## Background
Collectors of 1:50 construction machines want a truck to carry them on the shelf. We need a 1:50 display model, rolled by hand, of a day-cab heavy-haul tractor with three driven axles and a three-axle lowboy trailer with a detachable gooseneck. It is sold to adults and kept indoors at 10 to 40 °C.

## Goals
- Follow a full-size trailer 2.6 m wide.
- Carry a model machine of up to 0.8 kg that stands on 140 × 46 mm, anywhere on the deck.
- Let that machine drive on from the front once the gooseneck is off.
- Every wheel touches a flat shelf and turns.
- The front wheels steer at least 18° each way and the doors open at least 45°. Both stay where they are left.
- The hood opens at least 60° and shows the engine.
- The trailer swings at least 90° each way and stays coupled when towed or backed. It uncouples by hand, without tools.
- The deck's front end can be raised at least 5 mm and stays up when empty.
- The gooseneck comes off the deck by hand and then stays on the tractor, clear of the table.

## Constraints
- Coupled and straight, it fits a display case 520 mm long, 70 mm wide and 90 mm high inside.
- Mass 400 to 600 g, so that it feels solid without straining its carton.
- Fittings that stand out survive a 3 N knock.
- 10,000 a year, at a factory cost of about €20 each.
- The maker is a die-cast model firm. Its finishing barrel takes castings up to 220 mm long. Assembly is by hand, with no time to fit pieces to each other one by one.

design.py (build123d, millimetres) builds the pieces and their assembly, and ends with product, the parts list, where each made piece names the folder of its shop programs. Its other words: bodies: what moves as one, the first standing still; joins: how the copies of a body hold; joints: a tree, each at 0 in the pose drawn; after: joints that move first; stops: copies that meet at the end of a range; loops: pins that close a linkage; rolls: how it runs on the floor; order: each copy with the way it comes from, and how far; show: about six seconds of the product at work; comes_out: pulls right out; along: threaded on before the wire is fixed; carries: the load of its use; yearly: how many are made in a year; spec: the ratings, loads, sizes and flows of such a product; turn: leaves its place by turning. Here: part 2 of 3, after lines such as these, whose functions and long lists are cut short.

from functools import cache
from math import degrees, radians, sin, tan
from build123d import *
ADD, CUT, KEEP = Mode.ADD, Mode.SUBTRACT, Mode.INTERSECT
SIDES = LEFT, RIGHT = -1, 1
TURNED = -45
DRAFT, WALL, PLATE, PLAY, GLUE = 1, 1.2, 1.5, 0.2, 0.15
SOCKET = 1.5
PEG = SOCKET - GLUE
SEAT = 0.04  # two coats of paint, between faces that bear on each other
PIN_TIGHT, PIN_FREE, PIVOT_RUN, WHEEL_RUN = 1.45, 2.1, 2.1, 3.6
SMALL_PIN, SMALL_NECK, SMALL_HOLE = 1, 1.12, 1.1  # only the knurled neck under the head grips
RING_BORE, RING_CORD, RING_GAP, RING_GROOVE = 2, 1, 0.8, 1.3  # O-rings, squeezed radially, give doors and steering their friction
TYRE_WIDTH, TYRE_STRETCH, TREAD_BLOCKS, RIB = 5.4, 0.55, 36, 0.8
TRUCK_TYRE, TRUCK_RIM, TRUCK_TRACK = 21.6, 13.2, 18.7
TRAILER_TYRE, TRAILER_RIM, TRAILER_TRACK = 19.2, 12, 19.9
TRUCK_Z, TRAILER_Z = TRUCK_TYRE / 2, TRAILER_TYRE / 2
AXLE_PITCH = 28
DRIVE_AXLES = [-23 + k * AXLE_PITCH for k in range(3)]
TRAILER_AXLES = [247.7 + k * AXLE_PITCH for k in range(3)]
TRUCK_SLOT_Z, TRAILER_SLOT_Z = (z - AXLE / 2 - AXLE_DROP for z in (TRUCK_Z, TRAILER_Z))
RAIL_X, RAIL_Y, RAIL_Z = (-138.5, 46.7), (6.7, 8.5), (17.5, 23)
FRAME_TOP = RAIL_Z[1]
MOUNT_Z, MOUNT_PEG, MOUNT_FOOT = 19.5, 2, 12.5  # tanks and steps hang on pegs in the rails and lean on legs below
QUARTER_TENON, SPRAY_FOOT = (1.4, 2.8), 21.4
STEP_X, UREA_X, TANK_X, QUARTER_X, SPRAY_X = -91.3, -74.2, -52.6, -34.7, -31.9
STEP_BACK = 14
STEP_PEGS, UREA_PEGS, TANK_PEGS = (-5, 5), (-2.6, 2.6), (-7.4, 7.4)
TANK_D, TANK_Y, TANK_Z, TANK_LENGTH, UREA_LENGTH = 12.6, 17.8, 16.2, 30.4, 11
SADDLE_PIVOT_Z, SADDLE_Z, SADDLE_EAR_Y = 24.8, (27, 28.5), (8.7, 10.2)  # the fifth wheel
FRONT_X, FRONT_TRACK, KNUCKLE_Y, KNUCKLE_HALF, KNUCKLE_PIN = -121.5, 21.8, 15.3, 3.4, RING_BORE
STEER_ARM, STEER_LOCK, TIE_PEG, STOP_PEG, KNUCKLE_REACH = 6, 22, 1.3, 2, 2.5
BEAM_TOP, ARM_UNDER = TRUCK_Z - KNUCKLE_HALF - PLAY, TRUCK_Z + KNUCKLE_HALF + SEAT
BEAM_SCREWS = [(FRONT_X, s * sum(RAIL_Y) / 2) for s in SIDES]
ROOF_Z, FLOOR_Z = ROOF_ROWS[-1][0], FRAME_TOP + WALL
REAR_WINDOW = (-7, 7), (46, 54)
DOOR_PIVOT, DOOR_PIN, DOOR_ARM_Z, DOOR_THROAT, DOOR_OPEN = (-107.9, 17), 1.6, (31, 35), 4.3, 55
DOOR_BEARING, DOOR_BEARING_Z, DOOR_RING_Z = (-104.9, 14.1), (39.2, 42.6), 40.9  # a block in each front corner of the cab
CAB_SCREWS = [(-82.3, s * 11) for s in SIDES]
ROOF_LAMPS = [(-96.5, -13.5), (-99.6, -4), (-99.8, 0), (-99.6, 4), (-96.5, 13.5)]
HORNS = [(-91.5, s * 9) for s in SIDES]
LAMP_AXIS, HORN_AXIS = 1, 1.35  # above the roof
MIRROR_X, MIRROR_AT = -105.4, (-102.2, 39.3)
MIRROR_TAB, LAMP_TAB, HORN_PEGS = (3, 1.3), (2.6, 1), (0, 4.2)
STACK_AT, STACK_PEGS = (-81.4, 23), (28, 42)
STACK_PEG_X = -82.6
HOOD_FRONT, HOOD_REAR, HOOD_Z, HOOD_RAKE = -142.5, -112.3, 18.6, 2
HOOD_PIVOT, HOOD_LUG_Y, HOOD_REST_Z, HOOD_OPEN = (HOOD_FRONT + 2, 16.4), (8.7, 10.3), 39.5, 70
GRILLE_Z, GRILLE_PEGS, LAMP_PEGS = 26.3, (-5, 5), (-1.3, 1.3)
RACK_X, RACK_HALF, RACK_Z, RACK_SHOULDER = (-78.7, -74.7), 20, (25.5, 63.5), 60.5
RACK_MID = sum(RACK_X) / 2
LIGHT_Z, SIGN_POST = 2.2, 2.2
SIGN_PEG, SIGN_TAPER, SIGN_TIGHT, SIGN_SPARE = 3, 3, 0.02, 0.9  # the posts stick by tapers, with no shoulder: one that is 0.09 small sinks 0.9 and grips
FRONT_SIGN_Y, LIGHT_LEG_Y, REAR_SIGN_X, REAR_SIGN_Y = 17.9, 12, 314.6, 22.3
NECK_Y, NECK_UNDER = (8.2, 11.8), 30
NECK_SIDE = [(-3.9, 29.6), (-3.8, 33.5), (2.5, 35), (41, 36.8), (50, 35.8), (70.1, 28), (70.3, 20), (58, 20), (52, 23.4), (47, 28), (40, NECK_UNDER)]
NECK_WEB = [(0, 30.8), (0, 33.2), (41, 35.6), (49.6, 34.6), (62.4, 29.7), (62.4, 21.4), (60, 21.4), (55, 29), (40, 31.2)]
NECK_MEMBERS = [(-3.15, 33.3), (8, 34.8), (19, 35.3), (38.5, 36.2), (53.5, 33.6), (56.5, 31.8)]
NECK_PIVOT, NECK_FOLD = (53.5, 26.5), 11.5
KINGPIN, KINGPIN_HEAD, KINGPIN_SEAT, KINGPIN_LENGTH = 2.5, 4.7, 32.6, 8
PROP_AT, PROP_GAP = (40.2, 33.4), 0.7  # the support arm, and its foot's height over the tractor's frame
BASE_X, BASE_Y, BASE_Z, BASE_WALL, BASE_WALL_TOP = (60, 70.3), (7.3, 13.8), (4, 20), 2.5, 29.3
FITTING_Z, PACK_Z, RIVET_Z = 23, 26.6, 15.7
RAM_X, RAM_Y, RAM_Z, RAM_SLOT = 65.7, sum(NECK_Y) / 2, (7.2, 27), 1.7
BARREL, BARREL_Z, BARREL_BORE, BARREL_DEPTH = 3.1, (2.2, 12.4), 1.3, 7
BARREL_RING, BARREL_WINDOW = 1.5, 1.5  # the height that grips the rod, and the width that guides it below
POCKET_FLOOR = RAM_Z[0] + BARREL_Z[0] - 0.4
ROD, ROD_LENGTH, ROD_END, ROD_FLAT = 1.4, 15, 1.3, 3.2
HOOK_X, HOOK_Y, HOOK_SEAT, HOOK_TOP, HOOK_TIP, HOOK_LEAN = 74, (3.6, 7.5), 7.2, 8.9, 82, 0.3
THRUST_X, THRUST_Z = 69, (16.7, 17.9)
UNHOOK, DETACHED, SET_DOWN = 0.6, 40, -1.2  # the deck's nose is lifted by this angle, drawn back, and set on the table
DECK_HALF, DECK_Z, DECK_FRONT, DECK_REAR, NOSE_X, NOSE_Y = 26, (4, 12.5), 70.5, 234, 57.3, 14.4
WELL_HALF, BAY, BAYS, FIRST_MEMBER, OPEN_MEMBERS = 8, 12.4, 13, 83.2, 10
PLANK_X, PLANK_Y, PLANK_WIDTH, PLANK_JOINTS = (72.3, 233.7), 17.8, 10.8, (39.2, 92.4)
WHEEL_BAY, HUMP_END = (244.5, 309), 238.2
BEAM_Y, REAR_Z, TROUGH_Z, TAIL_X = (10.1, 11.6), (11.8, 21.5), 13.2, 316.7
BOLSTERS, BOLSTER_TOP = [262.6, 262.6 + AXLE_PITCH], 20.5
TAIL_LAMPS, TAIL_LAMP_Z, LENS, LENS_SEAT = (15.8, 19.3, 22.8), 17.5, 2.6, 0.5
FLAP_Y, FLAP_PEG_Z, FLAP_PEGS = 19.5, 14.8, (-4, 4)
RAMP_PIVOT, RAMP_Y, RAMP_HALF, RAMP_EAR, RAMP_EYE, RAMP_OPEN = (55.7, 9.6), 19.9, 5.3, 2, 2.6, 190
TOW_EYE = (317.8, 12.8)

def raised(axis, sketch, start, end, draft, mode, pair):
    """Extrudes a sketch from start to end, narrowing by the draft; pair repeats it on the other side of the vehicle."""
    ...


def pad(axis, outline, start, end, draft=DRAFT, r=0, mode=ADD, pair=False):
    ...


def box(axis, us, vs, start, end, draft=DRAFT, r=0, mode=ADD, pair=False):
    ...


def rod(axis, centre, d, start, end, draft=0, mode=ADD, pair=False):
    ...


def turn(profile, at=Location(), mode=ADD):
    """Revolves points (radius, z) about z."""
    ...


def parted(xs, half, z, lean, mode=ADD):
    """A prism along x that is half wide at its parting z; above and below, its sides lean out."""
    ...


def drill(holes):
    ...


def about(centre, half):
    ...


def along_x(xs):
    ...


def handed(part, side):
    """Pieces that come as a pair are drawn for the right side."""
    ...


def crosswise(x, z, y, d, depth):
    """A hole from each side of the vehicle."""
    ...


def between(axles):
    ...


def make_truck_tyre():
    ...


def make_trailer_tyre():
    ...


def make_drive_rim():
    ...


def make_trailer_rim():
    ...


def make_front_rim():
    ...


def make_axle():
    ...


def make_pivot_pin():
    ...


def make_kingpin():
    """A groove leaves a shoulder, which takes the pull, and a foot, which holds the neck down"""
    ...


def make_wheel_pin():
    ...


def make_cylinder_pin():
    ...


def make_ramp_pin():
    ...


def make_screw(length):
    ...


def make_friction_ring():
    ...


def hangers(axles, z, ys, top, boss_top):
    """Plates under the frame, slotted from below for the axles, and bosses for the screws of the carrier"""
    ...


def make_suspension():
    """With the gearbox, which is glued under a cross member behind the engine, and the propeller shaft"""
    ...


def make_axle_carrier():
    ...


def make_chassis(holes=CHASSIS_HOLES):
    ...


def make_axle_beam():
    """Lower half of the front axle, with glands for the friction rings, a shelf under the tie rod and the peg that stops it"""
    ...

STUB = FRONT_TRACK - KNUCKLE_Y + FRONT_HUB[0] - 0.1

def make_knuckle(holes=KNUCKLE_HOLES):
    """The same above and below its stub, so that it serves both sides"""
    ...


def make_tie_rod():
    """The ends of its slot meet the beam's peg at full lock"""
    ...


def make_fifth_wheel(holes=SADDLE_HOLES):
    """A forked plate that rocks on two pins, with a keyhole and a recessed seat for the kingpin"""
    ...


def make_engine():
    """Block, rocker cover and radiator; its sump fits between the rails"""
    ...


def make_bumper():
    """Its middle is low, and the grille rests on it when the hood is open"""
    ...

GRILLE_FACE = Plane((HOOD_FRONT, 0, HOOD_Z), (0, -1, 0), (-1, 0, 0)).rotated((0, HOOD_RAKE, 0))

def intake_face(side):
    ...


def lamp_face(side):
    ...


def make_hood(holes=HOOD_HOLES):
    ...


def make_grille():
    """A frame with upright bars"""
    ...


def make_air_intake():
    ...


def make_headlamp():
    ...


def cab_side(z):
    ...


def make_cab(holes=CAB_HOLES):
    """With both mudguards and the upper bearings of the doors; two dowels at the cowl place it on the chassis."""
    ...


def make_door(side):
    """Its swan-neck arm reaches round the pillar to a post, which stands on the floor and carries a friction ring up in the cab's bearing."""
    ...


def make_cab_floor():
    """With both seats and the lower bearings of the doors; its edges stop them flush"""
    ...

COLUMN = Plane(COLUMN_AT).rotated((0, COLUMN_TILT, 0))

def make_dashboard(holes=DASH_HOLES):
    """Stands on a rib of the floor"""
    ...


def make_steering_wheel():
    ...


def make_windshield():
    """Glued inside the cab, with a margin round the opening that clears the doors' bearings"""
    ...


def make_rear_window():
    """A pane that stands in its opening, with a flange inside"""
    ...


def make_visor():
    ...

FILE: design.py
def make_roof_lamp():
    with BuildPart() as part:
        turn([(0, -2.2), (0.6, -2.1), (0.95, -1.5), (0.95, 0.2), (0.85, 1.3), (0.45, 2.4), (0, 2.5)], Pos(0, 0, LAMP_AXIS) * Rot(0, 90, 0))
        box("z", (-1.5, 1.5), (-0.75, 0.75), 0, LAMP_AXIS, draft=0)
        box("z", *[about(0, size / 2) for size in LAMP_TAB], 0, -WALL, draft=0)
    return part.part

def make_horn():
    with BuildPart() as part:
        turn([(0, -7.5), (1.3, -7.5), (1.3, -7.1), (0.8, -5.8), (0.55, -3), (0.55, 3), (1.1, 3.4), (1.1, 5), (0, 5)], Pos(0, 0, HORN_AXIS) * Rot(0, 90, 0))
        rod("z", (-6.2, 0), 1.4, 0, HORN_AXIS)  # a foot under the bell
        with along_x(HORN_PEGS):
            rod("z", (0, 0), 2, 0, HORN_AXIS)
            rod("z", (0, 0), PEG, 0, -WALL)
    return part.part


def make_mirror(side):
    x, z = MIRROR_AT
    skin = cab_side(z - 1.5) + 0.02
    with BuildPart() as part:
        box("x", (26.8, 31), (37.8, 49.8), MIRROR_X, MIRROR_X - 2, draft=14, r=1.2)
        box("x", (27.4, 30.4), (38.6, 49.2), MIRROR_X, MIRROR_X - 0.2, draft=0, r=0.7, mode=CUT)
        pad("z", [(x - 2, skin), (x + 2, skin), (x + 2, skin + 0.8), (MIRROR_X - 0.2, 26.6), (MIRROR_X - 0.2, 28.2), (MIRROR_X - 1.9, 28.2), (MIRROR_X - 1.9, 26.2),
                  (x - 2, skin + 0.8)], z - 1.4, z + 1.6, draft=0)
        box("y", *[about(at, size / 2) for at, size in zip(MIRROR_AT, MIRROR_TAB)], skin, skin - WALL, draft=0)
    return handed(part.part, side)


STACK_MOUTH = 70.2


def make_stack(side):
    x, y = STACK_AT
    with BuildPart() as part:
        with BuildLine(Plane.XZ.offset(-y)) as path:
            JernArc((x, 66), (0, 1), 5, -80)
        with BuildSketch(Plane((x, y, 66))):
            Circle(1.8)
        sweep(path=path.line)
        split(bisect_by=Plane((x + 3, y, 0), z_dir=(1, 0.45, 0)), keep=Keep.BOTTOM)
        turn([(0, 23.3), (1.8, 23.3), (1.8, 25), (2.2, 25.2), (2.2, 56.4), (1.8, 56.6), (1.8, 66), (0, 66)], Pos(x, y))
        rod("x", (y, STACK_MOUTH), 2.2, x + 5, x + 1.4, mode=CUT)
        box("y", (x + 1.8, x + 2.9), (STACK_PEGS[0] + 1, STACK_PEGS[1] + 3), y - 0.45, y + 0.45, draft=0, r=0.5)  # grab rail
        for z in STACK_PEGS:  # clamps on brackets
            rod("z", STACK_AT, 4.7, *about(z, 0.5))
            box("y", about(STACK_PEG_X + 0.3, 1.2), about(z, 1.2), y, cab_side(z - 1.2) + 0.02, draft=0)
            rod("y", (STACK_PEG_X, z), PEG, y - 1, cab_side(z) - 1.1)
    return handed(part.part, side)


# ---------------------------------------------------------------- fittings on the frame
# The step box and fuel tank on the right repeat those on the left

def rail_posts(xs, outer, ribs=True):
    """Posts from the inside of a fitting to the rail, with pegs through it, and ribs that lean on the chassis' legs"""
    with along_x(xs):
        box("y", (-1.3, 1.3), about(MOUNT_Z, 1.5), outer, RAIL_Y[1], draft=0.6)
        rod("y", (0, MOUNT_Z), MOUNT_PEG, RAIL_Y[1], RAIL_Y[0] + 0.1)
        if ribs:
            box("y", (-0.7, 0.7), (MOUNT_FOOT, MOUNT_Z), outer, RAIL_Y[1] - 0.1, draft=0.6)


def tank(length, straps, cap_x, step):
    r, end = TANK_D / 2, length / 2
    lying = Pos(0, TANK_Y, TANK_Z) * Rot(0, 90, 0)
    with BuildPart() as hollow:  # cored from the frame side
        rod("x", (TANK_Y, TANK_Z), TANK_D - 2 * WALL, -end, end)
        box("y", about(0, end), about(TANK_Z, r), TANK_Y, 0, draft=0)
        box("y", about(0, end - 2.1), about(TANK_Z, r - 1.8), TANK_Y - r - 1, TANK_Y + r, mode=KEEP)
    with BuildPart() as posts:
        rail_posts(straps, TANK_Y + r, step)
        for side in SIDES:
            split(bisect_by=Plane((0, TANK_Y + 4, TANK_Z + side * 4), z_dir=(0, 3, side * 2)), keep=Keep.BOTTOM)
        split(bisect_by=Plane((0, TANK_Y + r - WALL / 2, 0), z_dir=(0, 1, 0)), keep=Keep.BOTTOM)
    with BuildPart() as part:
        turn([(0, -end), (r - 2, 0.1 - end), (r - 0.6, 0.4 - end), (r, 1.1 - end), (r, end - 1.1), (r - 0.6, end - 0.4), (r - 2, end - 0.1), (0, end)], lying)
        with along_x(straps):
            rod("x", (TANK_Y, TANK_Z), TANK_D + 0.5, -0.7, 0.7)
        rod("y", (cap_x, TANK_Z + 3.4), 2.6, TANK_Y, TANK_Y + r)
        box("y", about(0, end - 1), about(TANK_Z, r - 0.75), TANK_Y, TANK_Y - 4.6, draft=0.6)  # rim of the opening
        if step:
            box("y", (-12.5, 12.5), (10.6, 12), TANK_Y, 25.4)
        add(hollow.part, mode=CUT)
        add(posts.part)
    return part.part


def make_fuel_tank():
    return tank(TANK_LENGTH, TANK_PEGS, -11.3, True)


def make_urea_tank():
    return tank(UREA_LENGTH, UREA_PEGS, 0, False)


def make_step_box():
    with BuildPart() as part:
        box("y", (-9.4, 9.4), (8.6, 22.9), STEP_BACK, 22.4, r=0.6)
        box("y", (-10, 10), (19.4, 20.6), 21, 25, r=0.3)
        box("y", (-9.3, 9.3), (8.7, 9.9), 22, 25.6)
        with along_x((-8.7, 8.7)):
            pad("x", [(22, 9.5), (25.5, 9.5), (23.2, 19.6), (22, 19.6)], -0.5, 0.5, draft=0)
        box("y", (-7, 7), (21.4, 22.4), 22, 23, draft=0)
        box("y", (-6.5, 6.5), (12, 17.6), 22, 22.7, draft=0, r=0.6)
        box("y", (-8.2, 8.2), (9.8, 20.8), STEP_BACK, 21.2, mode=CUT)
        rail_posts(STEP_PEGS, 21.4)
    return part.part


def make_quarter_fender():
    cx = DRIVE_AXLES[0]
    with BuildPart() as part:
        with BuildSketch() as section:
            with BuildLine():
                CenterArc((cx, TRUCK_Z), 12.9, 128, 69)
            trace(line_width=WALL)
        raised("y", section.sketch, 0, 5.8, DRAFT, ADD, True)
        box("y", about(SPRAY_X - 0.5, 1.8), (19.9, 22.7), 0, 5.8, pair=True)
        box("y", *[about(at, size / 2 + WALL) for at, size in zip((QUARTER_X, MOUNT_Z), QUARTER_TENON)], 0, 5.8, r=1.2, pair=True)
        box("y", about(SPRAY_X - 0.5, 0.65), (SPRAY_FOOT - 0.1, 24), 5.8, 0, mode=CUT, pair=True)  # groove of the spray flap
        box("y", *[about(at, size / 2 + 0.05) for at, size in zip((QUARTER_X, MOUNT_Z), QUARTER_TENON)], 5.8, 0, mode=CUT, pair=True)
    return part.part


def make_spray_flap():
    with BuildPart() as part:
        box("x", (-5.8, 5.8), (SPRAY_FOOT, 26.4), SPRAY_X, SPRAY_X - 1, draft=0, r=0.5)
    return part.part


def make_walkway():
    inside = RAIL_Y[0] - GLUE
    with BuildPart() as part:
        box("z", (-67, -29), (-9, 9), FRAME_TOP, FLOOR_Z - 0.2, draft=0, r=0.5)
        box("z", about(TANK_X + 1.5, 8.6), (-19.5, 19.5), FRAME_TOP, FLOOR_Z - 0.2, draft=0, r=0.6)  # steps over the tanks
        box("z", about(TANK_X + 1.5, 6.4), (10.4, 14), FRAME_TOP, FLOOR_Z, draft=0, r=0.5, mode=CUT, pair=True)
        with along_x(range(-65, -30, 2)):  # tread
            box("z", (-0.4, 0.4), (-7.8, 7.8), FLOOR_Z - 0.3, FLOOR_Z, draft=0)
        box("z", (-66.3, -29.4), (inside - 1.4, inside), FRAME_TOP, FRAME_TOP - 1.2, draft=0, pair=True)
    return part.part


def sign_sockets(at, top):
    rod("z", at, SIGN_POST - SIGN_TIGHT, top, top - SIGN_PEG - SIGN_SPARE, SIGN_TAPER, CUT, pair=True)


def make_headache_rack():
    (front, rear), (z0, z1), inside = RACK_X, RACK_Z, RAIL_Y[0] - GLUE
    outline = [(RACK_HALF, z0), (RACK_HALF, RACK_SHOULDER), (16.6, RACK_SHOULDER), (15.5, z1)]
    hollow = [(RACK_HALF - WALL, z0 + WALL), (RACK_HALF - WALL, RACK_SHOULDER - 5), (15.8, RACK_SHOULDER - 5), (14.3, z1 - 2.6)]
    both = lambda half: half + [(-y, z) for y, z in reversed(half)]
    with BuildPart() as part:
        pad("x", both(outline), front, rear)
        box("x", (-9, 9), (FRAME_TOP, z0 + 0.5), front, rear, draft=0)
        box("x", (-9, 9), (FRAME_TOP, FRAME_TOP + 1.8), rear, -67.2, draft=0.6)  # foot
        box("x", (inside - 1, inside), (FRAME_TOP - 1.2, FRAME_TOP + 0.3), front, -68.2, draft=0.6, pair=True)
        pad("x", both(hollow), front, rear - WALL, draft=0, mode=CUT)
        box("x", (RACK_HALF - 2, RACK_HALF + 1), (34, 53), front, front + 1.4, draft=0, mode=CUT, pair=True)  # side slots
        with Locations(*[(0, 2 * k, 0) for k in range(-3, 3)]):  # barred window
            box("x", (0.5, 1.5), (49, 56.6), rear - WALL, rear, draft=0, mode=CUT)
        for y, z in ((-12.5, 51.5), (13.5, 51.5), (13.5, 41.5)):  # chain hangers
            pad("z", [(rear - 0.2, y - 3), (rear + 0.3, y - 3), (rear + 1.8, y + 3), (rear - 0.2, y + 3)], z - 1, z + 1, draft=0)
        box("x", (-5.5, 5.5), (59, 62.3), rear - 0.2, rear + 0.4, draft=0, r=0.4)
        with Locations(*[(0, s * y, 0) for s in SIDES for y in (9, 11.5, 14)]):  # work lamps
            box("x", (-0.8, 0.8), (59, 62), rear - 0.2, rear + 0.4, draft=0, r=0.6)
        sign_sockets((RACK_MID, FRONT_SIGN_Y), RACK_SHOULDER)
        rod("z", (RACK_MID, LIGHT_LEG_Y), SOCKET, z1, z1 - 1.7, mode=CUT, pair=True)
    return part.part


def make_light_bar():
    with BuildPart() as part:
        box("z", (-1.9, 2.7), (-15.5, 15.5), LIGHT_Z, LIGHT_Z + 3, draft=8, r=1.2)
        box("z", (-0.7, 1.5), (-10.2, 10.2), LIGHT_Z, LIGHT_Z + 3 - WALL, draft=5, mode=CUT)
        rod("z", (0, LIGHT_LEG_Y), 2.2, LIGHT_Z, 0, pair=True)
        rod("z", (0, LIGHT_LEG_Y), PEG, 0, -1.5, pair=True)
    return part.part


def sign(post_y, post_top, panel_half, panel_z, straps=()):
    with BuildPart() as part:
        box("x", about(0, panel_half), panel_z, -0.5, 0.5, draft=0, r=0.3)
        rod("z", (0, post_y), SIGN_POST, 0, post_top, pair=True)
        rod("z", (0, post_y), SIGN_POST, 0, -SIGN_PEG, SIGN_TAPER, pair=True)
        for z in straps:
            box("x", (post_y - 2.6, post_y), about(z, 0.3), -0.75, 0.75, draft=0, pair=True)
    return part.part


def make_front_sign():
    return sign(FRONT_SIGN_Y, 19, FRONT_SIGN_Y, (10.5, 18.4))


def make_rear_sign():
    return sign(REAR_SIGN_Y, 6.4, REAR_SIGN_Y - 0.7, (1.1, 11.2), (2.2, 5.4))


def make_tractor_flaps():
    """Both mud flaps on their arms, and the tail-lamp panel between them."""
    x = RAIL_X[1]
    with BuildPart() as part:
        box("x", (11, 24), (1.5, 19), x, x + 1, draft=0, r=0.4, pair=True)
        box("x", (-12, 12), (11, 19), x, x + 1, draft=0)
        box("x", (-24, 24), (17.7, 19.3), x, x + 1.4, draft=0)
        box("x", (-3, 3), (12.6, 15.8), x, x + 1.2, draft=0)
        rod("x", (6, 14.2), 2.2, x, x + 1.4, pair=True)
        box("x", about(0, RAIL_Y[0] - 0.05), (17.7, 19.2), x, x - 5.5, draft=0.6)  # fits between the rails
    return part.part


# ---------------------------------------------------------------- gooseneck

NECK_HOLES = [*crosswise(*NECK_PIVOT, NECK_Y[1], PIN_TIGHT, 4.6), *crosswise(RAM_X, RAM_Z[1], NECK_Y[1], SMALL_HOLE, 4.4),
              ((0, 0, KINGPIN_SEAT), (0, 0, -1), KINGPIN - 0.05, 5.2)]

def make_gooseneck(holes=NECK_HOLES):
    (inner, outer), (prop_x, prop_z), foot = NECK_Y, PROP_AT, FRAME_TOP + PROP_GAP
    with BuildPart() as prop:  # the support arm: with the deck off, it rests on the tractor's last cross member
        pad("x", [(-1.8, prop_z), (-1.7, foot + 0.7), (-0.7, foot), (0.7, foot), (1.7, foot + 0.7), (1.8, prop_z)], *about(prop_x, 2), draft=0)
        box("z", about(prop_x, 1.7), (-2, 2), prop_z, foot, mode=KEEP)
        rod("y", PROP_AT, 3.4, -1.8, 1.8)
    with BuildPart() as part:
        pad("y", NECK_SIDE, -outer, outer, draft=0)
        bends = part.edges().filter_by(Axis.Y).filter_by_position(Axis.X, 1, 55)
        fillet(bends, 8)
        parted((-10, 80), inner, NECK_UNDER, DRAFT, CUT)
        pad("y", NECK_WEB, outer, outer - 0.7, draft=0, mode=CUT, pair=True)  # flanged sides
        with along_x([x for x, _ in NECK_MEMBERS[1:4]] + [28.5]):
            box("y", (-0.5, 0.5), (30.4, 34.4), outer - 0.8, outer - 0.2, draft=0, pair=True)
        box("x", (inner + 0.9, outer - 0.9), (21.4, 26.8), 70.4, 69.3, draft=0, mode=CUT, pair=True)  # open beam ends
        rod("z", (RAM_X, RAM_Y), 1.5, RAM_Z[1] + 2, 30.1, 5, pair=True)  # studs over the cylinders
        for x, top in NECK_MEMBERS:
            box("z", about(x, 0.75), about(0, inner + 0.5), NECK_UNDER, top)
        box("z", about(NECK_MEMBERS[-1][0], 0.75), about(0, inner + 0.5), NECK_UNDER, 22)  # meets the base when the neck is folded
        box("z", (-3.9, 8.6), about(0, inner + 0.5), SADDLE_Z[1], 30.4, draft=0)  # rides on the fifth wheel
        rod("z", (0, 0), KINGPIN_HEAD + 0.9, 30.4, KINGPIN_SEAT)
        add(prop.part)
        box("z", (RAM_X - 2.6, RAM_X + 1.8), about(RAM_Y, RAM_SLOT / 2), BASE_Z[1], RAM_Z[1] + ROD_END + 0.4, mode=CUT, pair=True)  # slots of the lift rods
        drill(holes)
    return part.part


def make_lift_cylinder():
    """A stiff barrel on an eye. The ring at its mouth grips the rod, which keeps the neck where it is set; a window below frees the rod's tip"""
    (z0, z1), half = BARREL_Z, RAM_SLOT / 2 - GLUE
    with BuildPart() as part:
        turn([(0, z0), (BARREL / 2, z0), (BARREL / 2, z1), (BARREL_BORE / 2 + 0.2, z1), (BARREL_BORE / 2, z1 - 0.3), (BARREL_BORE / 2, z1 - BARREL_DEPTH), (0, z1 - BARREL_DEPTH)])
        box("y", about(0, BARREL_WINDOW / 2), (z1 - BARREL_DEPTH, z1 - BARREL_RING), -BARREL, BARREL, draft=0, mode=CUT)
        box("y", (-1.5, 1.5), (-1.5, z0 + 1.5), -half, half, draft=0, r=1.4)
        rod("y", (0, 0), SMALL_HOLE, -half, half, mode=CUT)
    return part.part


def make_lift_rod():
    """Steel wire, with its upper end flattened and pierced"""
    flat_end, tip, flat = ROD_END - ROD_FLAT, ROD_END - ROD_LENGTH, (1.96 * ROD, 0.4 * ROD)
    with BuildPart() as part:
        with BuildSketch(Plane.XY.offset(flat_end)) as eye:
            SlotOverall(*flat)
        with BuildSketch(Plane.XY.offset(flat_end - 1.2 * ROD)):
            Circle(ROD / 2)
        loft()
        extrude(eye.sketch, ROD_FLAT)
        turn([(0, tip), (ROD / 2 - 0.2, tip), (ROD / 2, tip + 0.2), (ROD / 2, flat_end - 1.2 * ROD), (0, flat_end - 1.2 * ROD)])
        rod("y", (0, 0), SMALL_HOLE, -ROD, ROD, mode=CUT)
    return part.part


BASE_HOLES = [*crosswise(*NECK_PIVOT, BASE_Y[1], PIN_FREE, 2.5), *crosswise(RAM_X, RAM_Z[0], NECK_Y[1], SMALL_HOLE, 3.9),
              ((BASE_X[0] + BASE_WALL - PLAY, 0, FITTING_Z), (-1, 0, 0), SOCKET, BASE_WALL + 0.6)]


def make_neck_base(holes=BASE_HOLES):
    """The beams bear on its two posts. Its hooks are wedges: backed under the deck's front beam, they lift it until it drops behind them."""
    (x0, x1), (z0, z1), (px, pz), (y0, y1) = BASE_X, BASE_Z, NECK_PIVOT, HOOK_Y
    barb = HOOK_X + SEAT
    with BuildPart() as hooks:
        pad("y", [(x1 - 1, z0), (HOOK_TIP, z0), (HOOK_TIP - 0.1, z0 + 0.7), (barb + 0.9, HOOK_TOP), (barb + HOOK_LEAN, HOOK_TOP), (barb, HOOK_SEAT), (x1 - 1, HOOK_SEAT)], -y1, y1, draft=0)
        pad("z", [(x0, y0), (HOOK_TIP + 0.1, y0), (HOOK_TIP + 0.1, y1 - 2), (barb + 2, y1), (x0, y1)], z0, z1 / 2, mode=KEEP, pair=True)
    with BuildPart() as part:
        pad("y", [(px - 2.6, pz - 1.2), (px - 2.4, pz + 2), (px + 1, pz + 3), (x1 - 1.4, 25.6), (x1 - 0.3, z1 - 1), (x0 + 1, z1 - 1), (px + 1, pz - 3.4)],
            NECK_Y[1], BASE_Y[1], draft=0, r=1.2, pair=True)
        box("z", (40, 80), about(0, NECK_Y[1] + 0.7), 30, z1 - 2, draft=0.6, mode=CUT)
        box("z", BASE_X, BASE_Y, z0, z1, draft=0.6, r=1.5, pair=True)
        box("z", (x0, x0 + BASE_WALL), about(0, BASE_Y[0] + 1.5), z0, z1, draft=0.6)
        box("z", (x0 + PLAY, x0 + BASE_WALL - PLAY), (-5.7, 5.7), z1, BASE_WALL_TOP, draft=0.6)
        box("z", (x0 + PLAY, x0 + BASE_WALL - PLAY), about(0, NECK_Y[0] - 0.4), z1, PACK_Z - PLAY, draft=0.6)
        box("z", (57.75, x0 + 1), (3.2, 4.8), z0, 24, draft=0.6, pair=True)  # ribs that take the neck's stop
        box("z", BASE_X, about(0, BASE_Y[0] + 1.5), z0, HOOK_SEAT, draft=0.6)
        box("z", (x0 + 1, THRUST_X + 0.09), (-2.4, 2.4), z0, 21, draft=0.6)  # the block that the deck leans on
        add(hooks.part)
        rod("z", (RAM_X, RAM_Y), BARREL + 0.6, z1, POCKET_FLOOR, 0.6, CUT, pair=True)  # pockets of the cylinders
        box("z", about(RAM_X, 1.9), about(RAM_Y, RAM_SLOT / 2 + 0.05), z0, POCKET_FLOOR, mode=CUT, pair=True)
        rod("y", (RAM_X, RAM_Z[0]), 2.4, BASE_Y[1], NECK_Y[1], DRAFT, CUT, pair=True)
        box("y", about(RAM_X, 2.2), (13, 20.4), BASE_Y[1] - 0.6, BASE_Y[1] + 0.1, draft=0, r=2, pair=True)  # ride-height plates, each with a rivet
        rod("y", (RAM_X, RIVET_Z), 1.8, BASE_Y[1], BASE_Y[1] + 0.4, 20, pair=True)
        drill(holes)
    return part.part


def make_power_pack():
    """The cover of the dummy pump engine, on top of the base's front wall."""
    top, wall = BASE_WALL_TOP + WALL, BASE_X[0] + BASE_WALL / 2
    with BuildPart() as part:
        box("z", (57.6, 67.6), (-7.2, 7.2), PACK_Z, top, draft=3, r=0.6)
        box("z", (59.4, 66.4), (-5.9, 5.9), PACK_Z, BASE_WALL_TOP, mode=CUT)
        with along_x(about(wall, BASE_WALL / 2 + 0.45)):
            box("z", (-0.6, 0.6), (-6.2, 6.2), BASE_WALL_TOP, 27.3, draft=0)
    return part.part


def make_lock_fitting():
    """The dummy air cylinder of the full-size lock."""
    with BuildPart() as part:
        turn([(0, -1.6), (PEG / 2, -1.6), (PEG / 2, 0), (1.8, 0), (1.8, 2), (1.2, 2.4), (0.85, 2.4), (0.8, 6), (0, 6)])
    return part.part


# ---------------------------------------------------------------- deck

RAMP_KNUCKLE = about(RAMP_Y, RAMP_HALF - RAMP_EAR - PLAY)
DECK_HOLES = crosswise(*RAMP_PIVOT, RAMP_KNUCKLE[1], SMALL_HOLE, 7) + crosswise(*TOW_EYE, BEAM_Y[1], 1.2, 4.4)


def make_deck(holes=DECK_HOLES):
    (z0, z1), (r0, r1), edge, seat = DECK_Z, REAR_Z, DECK_HALF, HOOK_SEAT + SEAT
    members = [FIRST_MEMBER + k * BAY for k in range(OPEN_MEMBERS)]
    with BuildPart() as drafted:
        parted((220, HUMP_END), BEAM_Y[1], z1, -DRAFT)
        parted((HUMP_END, 320), BEAM_Y[1], r1 - WALL, -DRAFT)
    with BuildPart() as rear_frame:
        pad("y", [(229, z0), (DECK_REAR, z0), (238.5, r0), (308, r0), (312, 15), (TAIL_X + 0.7, 15), (TAIL_X + 0.7, r1), (244, r1), (240.5, 20.7), (229, z1)], -12, 12, draft=0)
        add(drafted.part, mode=KEEP)
    with BuildPart() as thrust_plate:
        pad("y", [*[(THRUST_X, z) for z in THRUST_Z], (71.8, THRUST_Z[1]), (72, 13.8), (73.1, 13.8), (73.2, 9), (DECK_FRONT, 9)], -8, 8, draft=0)
        box("z", (60, 80), about(0, BASE_Y[0] - PLAY), 9, THRUST_Z[1], mode=KEEP)
    with BuildPart() as part:
        box("z", (DECK_FRONT, DECK_REAR - 1), (-edge, edge), z0, z1, draft=0.6)
        box("z", (NOSE_X, DECK_FRONT + 2), (NOSE_Y, edge), z0, z1, draft=0.6, pair=True)
        pad("y", [(NOSE_X, RAMP_PIVOT[1] + 0.3), (DECK_FRONT - 1.4, z1), (NOSE_X, z1)], -30, 30, draft=0, mode=CUT)
        pad("y", [(DECK_REAR - 2, z0), (DECK_REAR, z0), (238, 16.5), (236.7, 16.5), (235.4, z1), (DECK_REAR - 2, z1)], -edge, edge, draft=0)  # end plate
        add(rear_frame.part)
        box("y", WHEEL_BAY, (r0, r1 - WALL), BEAM_Y[1], BEAM_Y[0], draft=0, mode=CUT, pair=True)
        with BuildPart(mode=CUT):  # open centre, plated well and trough
            pad("y", [(DECK_FRONT - 1, 0), (members[-1], 0), (members[-1], 6.2), (232.5, 6.2), (234.8, 10.5), (236, 10.5), (237.5, TROUGH_Z), (309.5, TROUGH_Z), (309.5, 0),
                      (TAIL_X - 1.3, 0), (TAIL_X - 1.5, 23), (DECK_FRONT - 1, 23)], -9, 9, draft=0)
            box("z", (60, 330), about(0, WELL_HALF + 0.15), 23, 0, draft=0.6, mode=KEEP)
        box("z", (members[-1], 233), (WELL_HALF - 0.8, WELL_HALF + 0.5), 6, 8.8, draft=2, pair=True)
        box("z", (239, 308), (WELL_HALF - 0.7, WELL_HALF + 0.5), TROUGH_Z - 0.2, 16, draft=2, pair=True)
        box("z", about(BOLSTERS[0] - 3, 1.5), (WELL_HALF - 1.1, WELL_HALF + 0.5), TROUGH_Z - 0.2, 18, draft=2, pair=True)  # splice brackets
        box("z", about(BOLSTERS[0] - 3, 0.2), (-7, 7), TROUGH_Z, TROUGH_Z - 0.2, draft=0, mode=CUT)
        with along_x(members):
            box("z", (-0.75, 0.75), about(0, WELL_HALF + 0.5), z0, z1 - 1)
            box("z", (0, 2.4), about(0, WELL_HALF + 0.5), z0, z0 + 1, draft=2)  # lower flange
        # the coupling: the front beam lies on the hooks and pulls at their barbs, and the plate above it presses on the base's block
        box("z", (DECK_FRONT - 1, HOOK_X + HOOK_LEAN), about(0, WELL_HALF + 0.1), z0, 9, mode=CUT)
        pad("y", [(DECK_FRONT + 0.1, z1), (DECK_FRONT, seat + 0.9), (HOOK_X - 2, seat), (HOOK_X, seat), (HOOK_X + HOOK_LEAN, HOOK_TOP + SEAT), (HOOK_X + 0.2, z1)],
            *about(0, WELL_HALF + 0.5), draft=0)
        add(thrust_plate.part)
        box("z", (RAMP_PIVOT[0], NOSE_X + 1), RAMP_KNUCKLE, RAMP_PIVOT[1] - RAMP_EYE / 2, RAMP_PIVOT[1] + 0.4, draft=0, pair=True)
        rod("y", RAMP_PIVOT, RAMP_EYE, *RAMP_KNUCKLE, pair=True)
        box("z", (PLANK_X[0] - 0.6, PLANK_X[1] + 0.6), about(PLANK_Y, PLANK_WIDTH / 2 + GLUE), z1, z1 - WALL, draft=2, mode=CUT, pair=True)
        with along_x([DECK_FRONT + 1.6 + k * 40 for k in range(4)]):  # cored from below
            box("z", (0, 38.7), (WELL_HALF + 1.7, edge - 2.4), z0, z1 - 2 * WALL, mode=CUT, pair=True)
        box("z", (NOSE_X + 1.5, DECK_FRONT), (NOSE_Y + 1.5, edge - 2.4), z0, 8.6, mode=CUT, pair=True)
        with BuildSketch() as bay:  # a folded outrigger in each bay of the side rails
            Polygon((0.6, z0 + 1.1), (BAY - 0.6, z0 + 1.1), (BAY - 0.6, z1 - 1.1), (0.6, z1 - 1.1), align=None)
            Polygon((1.8, z1), (BAY - 1, z1), (BAY - 1, z1 - 2.6), (3.2, z0 + 3), (1.8, z0 + 3), align=None, mode=CUT)
            Polygon((3, z1 - 2.1), (7.6, z1 - 2.1), (7.6, z1 - 2.6), (3, z0 + 4), align=None)
        with along_x([FIRST_MEMBER + (k - 1) * BAY for k in range(BAYS)]):
            raised("y", bay.sketch, edge, edge - 1, 0, CUT, True)
        pad("y", [(NOSE_X + 1.2, z0 + 1.1), (DECK_FRONT - 0.4, z0 + 1.1), (DECK_FRONT - 0.4, z1 - 1.1), (NOSE_X + 1.2, 8.9)], edge, edge - 1, draft=0, mode=CUT, pair=True)
        with along_x(BOLSTERS):
            pad("y", [(-4, BOLSTER_TOP), (-4, BOLSTER_TOP - 0.8), (-0.8, 14.4), (0.8, 14.4), (4, BOLSTER_TOP - 0.8), (4, BOLSTER_TOP)], BEAM_Y[0] - 0.2, edge, draft=0.6, pair=True)
            pad("y", [(-2.4, BOLSTER_TOP - 1.1), (0, 15.4), (2.4, BOLSTER_TOP - 1.1)], edge, edge - 1, draft=0, mode=CUT, pair=True)
        hangers(TRAILER_AXLES, TRAILER_Z, (WELL_HALF, BEAM_Y[0]), r0, r0)
        # lamp panels and tail
        pad("y", [(311.7, BOLSTER_TOP), (311.7, BOLSTER_TOP - 0.7), (314.8, 13.4), (TAIL_X, 13.4), (TAIL_X, BOLSTER_TOP)], BEAM_Y[1] - 0.3, edge, draft=0, pair=True)
        pad("y", [(313, BOLSTER_TOP - 1), (315.7, 14.6), (315.7, BOLSTER_TOP - 1)], edge, edge - 0.5, draft=0, mode=CUT, pair=True)
        box("x", (-7.6, 7.6), (16, r1), TAIL_X + 0.7, TAIL_X, draft=0, mode=CUT)
        box("z", (TAIL_X - 2, TAIL_X + 1), (-5.6, 5.6), r1, r1 - 1.2, draft=0, mode=CUT)
        for y in (-3.1, 0, 3.1):
            rod("x", (y, 17), 1.1, TAIL_X - 0.2, TAIL_X + 0.4)
        for y in TAIL_LAMPS:
            rod("x", (y, TAIL_LAMP_Z), LENS + GLUE, TAIL_X, TAIL_X - LENS_SEAT, mode=CUT, pair=True)
        for y in FLAP_PEGS:
            rod("x", (FLAP_Y + y, FLAP_PEG_Z), SOCKET, TAIL_X, TAIL_X - 0.9, mode=CUT, pair=True)
        sign_sockets((REAR_SIGN_X, REAR_SIGN_Y), BOLSTER_TOP)
        box("z", about(REAR_SIGN_X, 0.75), about(0, BEAM_Y[1] + PLAY), r1, r1 - SIGN_SPARE, mode=CUT)  # room under the sign, to sink until its tapers grip
        ex, ez = TOW_EYE
        for ys in ((WELL_HALF, WELL_HALF + 1), (BEAM_Y[1] - 1, BEAM_Y[1])):  # eyes for a flip axle
            pad("y", [(ex - 3.6, 15.2), (ex - 1.6, ez - 1.6), (ex + 0.9, ez - 1.6), (ex + 1.6, ez - 0.7), (ex + 1.6, ez + 0.7), (ex + 0.9, ez + 1.6), (TAIL_X, 15.2)], *ys, draft=0, pair=True)
        drill(holes)
    return part.part


RAMP_HOLES = crosswise(0, 0, RAMP_HALF, SMALL_HOLE, RAMP_EAR + 0.7)


def make_ramp(holes=RAMP_HOLES):
    """Folded back on the deck's nose; unfolded, its thin tip lies on the table, or its heel meets the nose if that is held up."""
    with BuildPart() as part:
        pad("y", [(-RAMP_EYE / 2, 0), (RAMP_EYE / 2, 0), (1.7, 0.35), (12.6, 2.72), (12.5, 3.35), (5, 4.6), (-0.8, 4.8)], -RAMP_HALF, RAMP_HALF, draft=0)
        rod("y", (0, 0), RAMP_EYE, -RAMP_HALF, RAMP_HALF)
        box("z", (-2, 14), about(0, RAMP_HALF + 0.02), -1.5, 5, draft=0.6, mode=KEEP)
        box("z", (-2, 1.9), about(0, RAMP_HALF - RAMP_EAR), -2, 1.6, draft=0, mode=CUT)
        for xs, floor in (((0.6, 4.6), 2.8), ((5.8, 9.4), 3)):
            box("z", xs, about(0, RAMP_HALF - 1.2), 5, floor, draft=3, mode=CUT)
        drill(holes)
    return part.part


def make_planks():
    length, board = PLANK_X[1] - PLANK_X[0], PLANK_WIDTH / 4
    with BuildPart() as part:
        box("z", (0, length), about(0, PLANK_WIDTH / 2), 0, WALL, draft=0)
        with BuildSketch(Plane.XY.offset(WALL)):
            with Locations((length / 2, 0)), GridLocations(0, board, 1, 3):
                Rectangle(length, 0.3)
            with Locations(*[(x + 13 * (k % 2), (k - 1.5) * board) for x in PLANK_JOINTS for k in range(4)]):
                Rectangle(0.3, board)
        extrude(amount=-0.2, mode=CUT)
    return part.part


def make_tail_lens():
    with BuildPart() as part:
        turn([(0, -LENS_SEAT), (LENS / 2, -LENS_SEAT), (LENS / 2, 0.25), (0.8, 0.55), (0, 0.65)])
    return part.part


def make_trailer_flap():
    with BuildPart() as part:
        box("x", (-6.4, 6.4), (3.6, 16), 0, 0.95, draft=0, r=0.3)
        box("x", (-6.1, 6.1), (14.6, 15.8), 0.9, 1.2, draft=0)
        for y in (-4.5, -1.5, 1.5, 4.5):
            rod("x", (y, 15.2), 0.7, 1, 1.4)
        for y in FLAP_PEGS:
            rod("x", (y, FLAP_PEG_Z), PEG, 0, -0.8)
    return part.part


# ---------------------------------------------------------------- assembly

TRAILER = Rot(0, 0, TURNED)


def outward(x, y, z, side):
    """A place whose z points out of that side of the vehicle."""
    return Pos(x, side * y, z) * Rot(-90 * side, 0, 0)


def on_side(x, side):
    return Pos(x, 0, 0) * Rot(0, 0, 0 if side == RIGHT else 180)


if __name__ == "__main__":
    truck_tyre, trailer_tyre, axle, pivot_pin, lens = make_truck_tyre(), make_trailer_tyre(), make_axle(), make_pivot_pin(), make_tail_lens()
    front_rim, drive_rim, trailer_rim, knuckle = make_front_rim(), make_drive_rim(), make_trailer_rim(), make_knuckle()
    short_screw, long_screw, ring, cylinder_pin = make_screw(5), make_screw(6), make_friction_ring(), make_cylinder_pin()
    twin, forward, upward = (TYRE_WIDTH + RIB) / 2, Rot(0, 90, 0), Rot(180, 0, 0)
    assembly = Compound(children=[
        Location() * make_chassis(),  # Chassis-1
        Location() * make_axle_beam(),  # Axle beam-1
        *[Pos(FRONT_X, s * KNUCKLE_Y, TRUCK_Z) * Rot(90 - 90 * s, 0, 0) * knuckle for s in SIDES],  # Knuckle
        Pos(FRONT_X + STEER_ARM, 0, 0) * make_tie_rod(),  # Tie rod-1
        *[outward(FRONT_X, FRONT_TRACK, TRUCK_Z, s) * front_rim for s in SIDES],  # Front rim
        *[outward(FRONT_X, FRONT_TRACK, TRUCK_Z, s) * truck_tyre for s in SIDES],  # Truck tyre
        *[outward(x, TRUCK_TRACK + k * twin, TRUCK_Z, s) * truck_tyre for x in DRIVE_AXLES for s in SIDES for k in SIDES],  # Truck tyre
        *[outward(x, TRUCK_TRACK, TRUCK_Z, s) * drive_rim for x in DRIVE_AXLES for s in SIDES],  # Drive rim
        *[outward(x, 0, TRUCK_Z, RIGHT) * axle for x in DRIVE_AXLES],  # Axle
        Location() * make_suspension(),  # Suspension-1
        Location() * make_fifth_wheel(),  # Fifth wheel-1
        *[outward(FRONT_X, KNUCKLE_Y + STUB + WHEEL_RUN, TRUCK_Z, s) * make_wheel_pin() for s in SIDES],  # Wheel pin

        *[outward(HOOD_PIVOT[0], RAIL_Y[1] - 0.1 + PIVOT_RUN, HOOD_PIVOT[1], s) * pivot_pin for s in SIDES],  # Black pivot pin
        *[outward(0, RAIL_Y[1] + PIVOT_RUN, SADDLE_PIVOT_Z, s) * pivot_pin for s in SIDES],  # Black pivot pin
        *[Pos(*at, BEAM_TOP - PLATE) * upward * short_screw for at in BEAM_SCREWS],  # Short screw
        *[Pos(*at, TRUCK_SLOT_Z - PLATE) * upward * short_screw for at in between(DRIVE_AXLES)],  # Short screw
        *[Pos(*at, FRAME_TOP - PLATE) * upward * long_screw for at in CAB_SCREWS],  # Long screw
        Location() * make_engine(),  # Engine-1
        Location() * make_bumper(),  # Bumper-1
        Location() * make_hood(),  # Hood-1
        GRILLE_FACE.location * Pos(0, GRILLE_Z - HOOD_Z) * make_grille(),  # Grille-1
        *[intake_face(s).location * make_air_intake() for s in SIDES],  # Air intake
        *[lamp_face(s).location * make_headlamp() for s in SIDES],  # Headlamp
        Location() * make_cab(),  # Cab-1
        Location() * make_door(LEFT),  # Left door-1
        Location() * make_door(RIGHT),  # Right door-1
        Location() * make_mirror(LEFT),  # Left mirror-1
        Location() * make_mirror(RIGHT),  # Right mirror-1
        Location() * make_cab_floor(),  # Cab floor-1
        *[Pos(DOOR_PIVOT[0], s * DOOR_PIVOT[1], DOOR_RING_Z) * ring for s in SIDES],  # Friction ring
        *[Pos(FRONT_X, s * KNUCKLE_Y, BEAM_TOP - RING_GROOVE + RING_CORD / 2) * ring for s in SIDES],  # Friction ring
        Location() * make_dashboard(),  # Dashboard-1
        COLUMN.offset(5).location * make_steering_wheel(),  # Steering wheel-1
        Location() * make_windshield(),  # Windshield-1
        Pos(-80.8, 0, sum(REAR_WINDOW[1]) / 2) * Rot(0, -1.4, 0) * make_rear_window(),  # Rear window-1
        Location() * make_visor(),  # Visor-1
        *[Pos(*at, ROOF_Z) * make_roof_lamp() for at in ROOF_LAMPS],  # Roof lamp
        *[Pos(*at, ROOF_Z) * make_horn() for at in HORNS],  # Horn
        Location() * make_stack(LEFT),  # Left stack-1
        Location() * make_stack(RIGHT),  # Right stack-1
        *[on_side(STEP_X, s) * make_step_box() for s in SIDES],  # Step box
        on_side(UREA_X, LEFT) * make_urea_tank(),  # Urea tank-1
        *[on_side(TANK_X, s) * make_fuel_tank() for s in SIDES],  # Fuel tank
        *[Pos(0, s * TRUCK_TRACK) * make_quarter_fender() for s in SIDES],  # Quarter fender
        *[Pos(0, s * TRUCK_TRACK) * make_spray_flap() for s in SIDES],  # Spray flap
        Location() * make_walkway(),  # Walkway-1
        Location() * make_headache_rack(),  # Headache rack-1
        Pos(RACK_MID, 0, RACK_Z[1]) * make_light_bar(),  # Light bar-1
        Pos(RACK_MID, 0, RACK_SHOULDER) * make_front_sign(),  # Front sign-1
        Location() * make_tractor_flaps(),  # Tractor flaps-1
        TRAILER * make_gooseneck(),  # Gooseneck-1
        Pos(0, 0, KINGPIN_SEAT) * make_kingpin(),  # Kingpin-1
        *[TRAILER * outward(NECK_PIVOT[0], NECK_Y[1] + PIVOT_RUN, NECK_PIVOT[1], s) * pivot_pin for s in SIDES],  # Pivot pin
        TRAILER * make_neck_base(),  # Neck base-1
        *[TRAILER * Pos(RAM_X, s * RAM_Y, RAM_Z[0]) * make_lift_cylinder() for s in SIDES],  # Lift cylinder
        *[TRAILER * Pos(RAM_X, s * RAM_Y, RAM_Z[1]) * make_lift_rod() for s in SIDES],  # Lift rod
        *[TRAILER * outward(RAM_X, NECK_Y[1], z, s) * cylinder_pin for z in RAM_Z for s in SIDES],  # Cylinder pin
        TRAILER * make_power_pack(),  # Power pack-1
        TRAILER * Pos(BASE_X[0] + BASE_WALL - PLAY, 0, FITTING_Z) * forward * make_lock_fitting(),  # Lock fitting-1
        TRAILER * make_deck(),  # Deck-1
        *[TRAILER * Pos(PLANK_X[0], s * PLANK_Y, DECK_Z[1] - WALL) * make_planks() for s in SIDES],  # Planks
        *[TRAILER * Pos(RAMP_PIVOT[0], s * RAMP_Y, RAMP_PIVOT[1]) * make_ramp() for s in SIDES],  # Ramp
        *[TRAILER * outward(RAMP_PIVOT[0], RAMP_Y + RAMP_HALF, RAMP_PIVOT[1], s) * make_ramp_pin() for s in SIDES],  # Ramp pin
        *[TRAILER * outward(x, TRAILER_TRACK + k * twin, TRAILER_Z, s) * trailer_tyre for x in TRAILER_AXLES for s in SIDES for k in SIDES],  # Trailer tyre
        *[TRAILER * outward(x, TRAILER_TRACK, TRAILER_Z, s) * trailer_rim for x in TRAILER_AXLES for s in SIDES],  # Trailer rim
        *[TRAILER * outward(x, 0, TRAILER_Z, RIGHT) * axle for x in TRAILER_AXLES],  # Axle
        TRAILER * make_axle_carrier(),  # Axle carrier-1
        *[TRAILER * Pos(*at, TRAILER_SLOT_Z - PLATE) * upward * short_screw for at in between(TRAILER_AXLES)],  # Short screw
        *[TRAILER * Pos(TAIL_X, s * TAIL_LAMPS[0], TAIL_LAMP_Z) * forward * lens for s in SIDES],  # Amber lens
        *[TRAILER * Pos(TAIL_X, s * y, TAIL_LAMP_Z) * forward * lens for s in SIDES for y in TAIL_LAMPS[1:]],  # Red lens
        *[TRAILER * Pos(TAIL_X, s * FLAP_Y) * make_trailer_flap() for s in SIDES],  # Trailer flap
        TRAILER * Pos(REAR_SIGN_X, 0, BOLSTER_TOP) * make_rear_sign(),  # Rear sign-1
    ])


def made(material, finish, *names):
    return {name: {"folder": name.lower().replace(" ", "_"), "material": material, "finish": finish} for name in names}


def copies(name, count, first=1):
    return [f"{name}-{first + k}" for k in range(count)]


def joined(how, host, *guests):
    return [[guest, host, how] for guest in guests]


def hinge(name, on, moves, at, axis, **more):
    return {"name": name, "type": "hinge", "on": on, "moves": moves, "at": at, "axis": axis, **more}


def put(way, travel, *names):
    return {"put": list(names), "from": list(way), "travel": travel}


def turned(x, y, z):
    """A point or direction of the trailer, as it stands."""
    return list(Vector(x, y, z).rotate(Axis.Z, TURNED))


UP, DOWN, AHEAD, BACK, ACROSS = (0, 0, 1), (0, 0, -1), (-1, 0, 0), (1, 0, 0), (0, 1, 0)
DRIVEN, RAISED = 60, 6
RAISED_FOLD = RAISED * TRAILER_AXLES[-1] / (TRAILER_AXLES[-1] - NECK_PIVOT[0])  # keeps the last axle on the table
TAIL_RISE = -2 * AXLE_PITCH * sin(radians(SET_DOWN))
HANDS = [(1, LEFT, "left"), (2, RIGHT, "right")]
# Each wheelset: its name, axle, rims, tyres (inner, outer, inner, outer), place, and the way its axle lies
WHEELSETS = [(f"drive axle {k + 1}", f"Axle-{k + 1}", copies("Drive rim", 2, 2 * k + 1), copies("Truck tyre", 4, 4 * k + 3), (x, 0, TRUCK_Z), Vector(ACROSS))
             for k, x in enumerate(DRIVE_AXLES)] + [
             (f"trailer axle {k + 1}", f"Axle-{k + 4}", copies("Trailer rim", 2, 2 * k + 1), copies("Trailer tyre", 4, 4 * k + 1), turned(x, 0, TRAILER_Z), Vector(turned(*ACROSS)))
             for k, x in enumerate(TRAILER_AXLES)]
HOOD_TRIM = ["Grille-1", *copies("Air intake", 2), *copies("Headlamp", 2)]
ROOF_TRIM = [*copies("Roof lamp", len(ROOF_LAMPS)), *copies("Horn", len(HORNS))]
TAIL_TRIM = [*copies("Amber lens", 2), *copies("Red lens", 4), *copies("Trailer flap", 2)]


def wheelset_steps(name, axle, rims, tyres, at, across):
    steps = [{"put": [axle]}]
    for k, way in enumerate((-across, across)):
        wheel = [{"put": [rims[k]]}, put(-way, 14, tyres[2 * k]), put(way, 8, tyres[2 * k + 1])]
        steps += [{"group": f"{name} wheel {k + 1}", "steps": wheel}, put(way, 14, f"@{name} wheel {k + 1}")]
    return [{"group": name, "steps": steps}, put(DOWN, 25, f"@{name}")]


def front_wheel_steps(k, side, hand):
    way = (0, side, 0)
    steps = [{"put": [f"Knuckle-{k}"]}, put(way, 8, f"Front rim-{k}"), put(way, 8, f"Truck tyre-{k}"), put(way, 8, f"Wheel pin-{k}")]
    return [{"group": f"{hand} steered wheel", "steps": steps}, put(DOWN, 25, f"@{hand} steered wheel")]


def door_steps(k, side, hand):
    return [{"group": f"{hand} door", "steps": [{"put": [f"{hand.title()} door-1"]}, put(UP, 15, f"Friction ring-{k}")]}, put(DOWN, 48, f"@{hand} door")]


def side_steps(k, side, hand):
    names = [f"{hand.title()} {piece}-1" for piece in ("mirror", "stack")] + [f"{piece}-{k}" for piece in ("Step box", "Fuel tank", "Quarter fender")]
    return [put((0, side, 0), 20, name) for name in names] + [put(UP, 8, f"Spray flap-{k}")]


def from_both_sides(name, first, across, travel):
    return [put(Vector(across) * side, travel, f"{name}-{first + k - 1}") for k, side, _ in HANDS]


product = {
    "name": "1:50 tractor with detachable-gooseneck lowboy trailer",
    "yearly": 10000,
    "pieces": {
        **made("zinc", "black paint", "Chassis", "Axle beam", "Knuckle", "Tie rod", "Fifth wheel", "Hood", "Cab", "Left door", "Right door", "Gooseneck", "Neck base", "Deck", "Ramp"),
        **made("ABS", "chrome", "Front rim", "Drive rim", "Trailer rim", "Grille", "Air intake", "Left mirror", "Right mirror", "Visor", "Horn", "Left stack", "Right stack",
               "Step box", "Fuel tank", "Quarter fender", "Walkway", "Headache rack", "Lock fitting"),
        **made("ABS", "black plastic", "Suspension", "Axle carrier", "Bumper", "Cab floor", "Urea tank", "Spray flap", "Tractor flaps", "Trailer flap"),
        **made("HDPE", "black plastic", "Lift cylinder"),
        **made("ABS", "#3a3a3c plastic", "Dashboard", "Steering wheel", "Power pack"),
        **made("ABS", "#a82820 plastic", "Engine"),
        **made("ABS", "#9c6254 plastic", "Planks"),
        **made("ABS", "#f7dc28 plastic", "Front sign", "Rear sign"),
        **made("PS", "clear", "Windshield", "Rear window", "Headlamp"),
        **made("PS", "#f2642a plastic", "Light bar"),
        **made("PS", "#f79a24 plastic", "Roof lamp"),
        "Amber lens": {"folder": "tail_lens", "material": "PS", "finish": "#f7862a plastic"},
        "Red lens": {"folder": "tail_lens", "material": "PS", "finish": "#e0302a plastic"},
        **made("rubber NR", "black rubber", "Truck tyre", "Trailer tyre"),
        **made("cold-heading steel C10C", "nickel", "Axle", "Pivot pin", "Wheel pin", "Lift rod", "Cylinder pin"),
        **made("free-cutting steel 11SMnPb30", "nickel", "Kingpin"),
        **made("cold-heading steel C10C", "blackened steel", "Black pivot pin", "Ramp pin"),
        "Friction ring": {"bought": "ORING 2x1"},
        "Short screw": {"bought": "TAPPING 1.7x5"},
        "Long screw": {"bought": "TAPPING 1.7x6"},
    },
    "bodies": {
        "tractor": ["Chassis-1"],
        "hood": ["Hood-1", *HOOD_TRIM],
        **{f"{hand} door": [f"{hand.title()} door-1", f"{hand.title()} mirror-1"] for _, _, hand in HANDS},
        **{f"{hand} knuckle": [f"Knuckle-{k}", f"Wheel pin-{k}"] for k, _, hand in HANDS},
        **{f"{hand} front wheel": [f"Front rim-{k}", f"Truck tyre-{k}"] for k, _, hand in HANDS},
        "tie rod": ["Tie rod-1"],
        "fifth wheel": ["Fifth wheel-1"],
        "neck": ["Gooseneck-1", "Kingpin-1", *copies("Pivot pin", 2), *copies("Cylinder pin", 2, 3)],
        "neck base": ["Neck base-1", "Power pack-1", "Lock fitting-1", *copies("Cylinder pin", 2)],
        **{f"{hand} {part}": [f"Lift {part}-{k}"] for k, _, hand in HANDS for part in ("cylinder", "rod")},
        "deck": ["Deck-1", "Axle carrier-1", "Rear sign-1", *copies("Planks", 2), *copies("Short screw", 2, 5), *TAIL_TRIM],
        **{f"{hand} ramp": [f"Ramp-{k}", f"Ramp pin-{k}"] for k, _, hand in HANDS},
        **{name: [axle, *rims, *tyres] for name, axle, rims, tyres, *_ in WHEELSETS},
    },
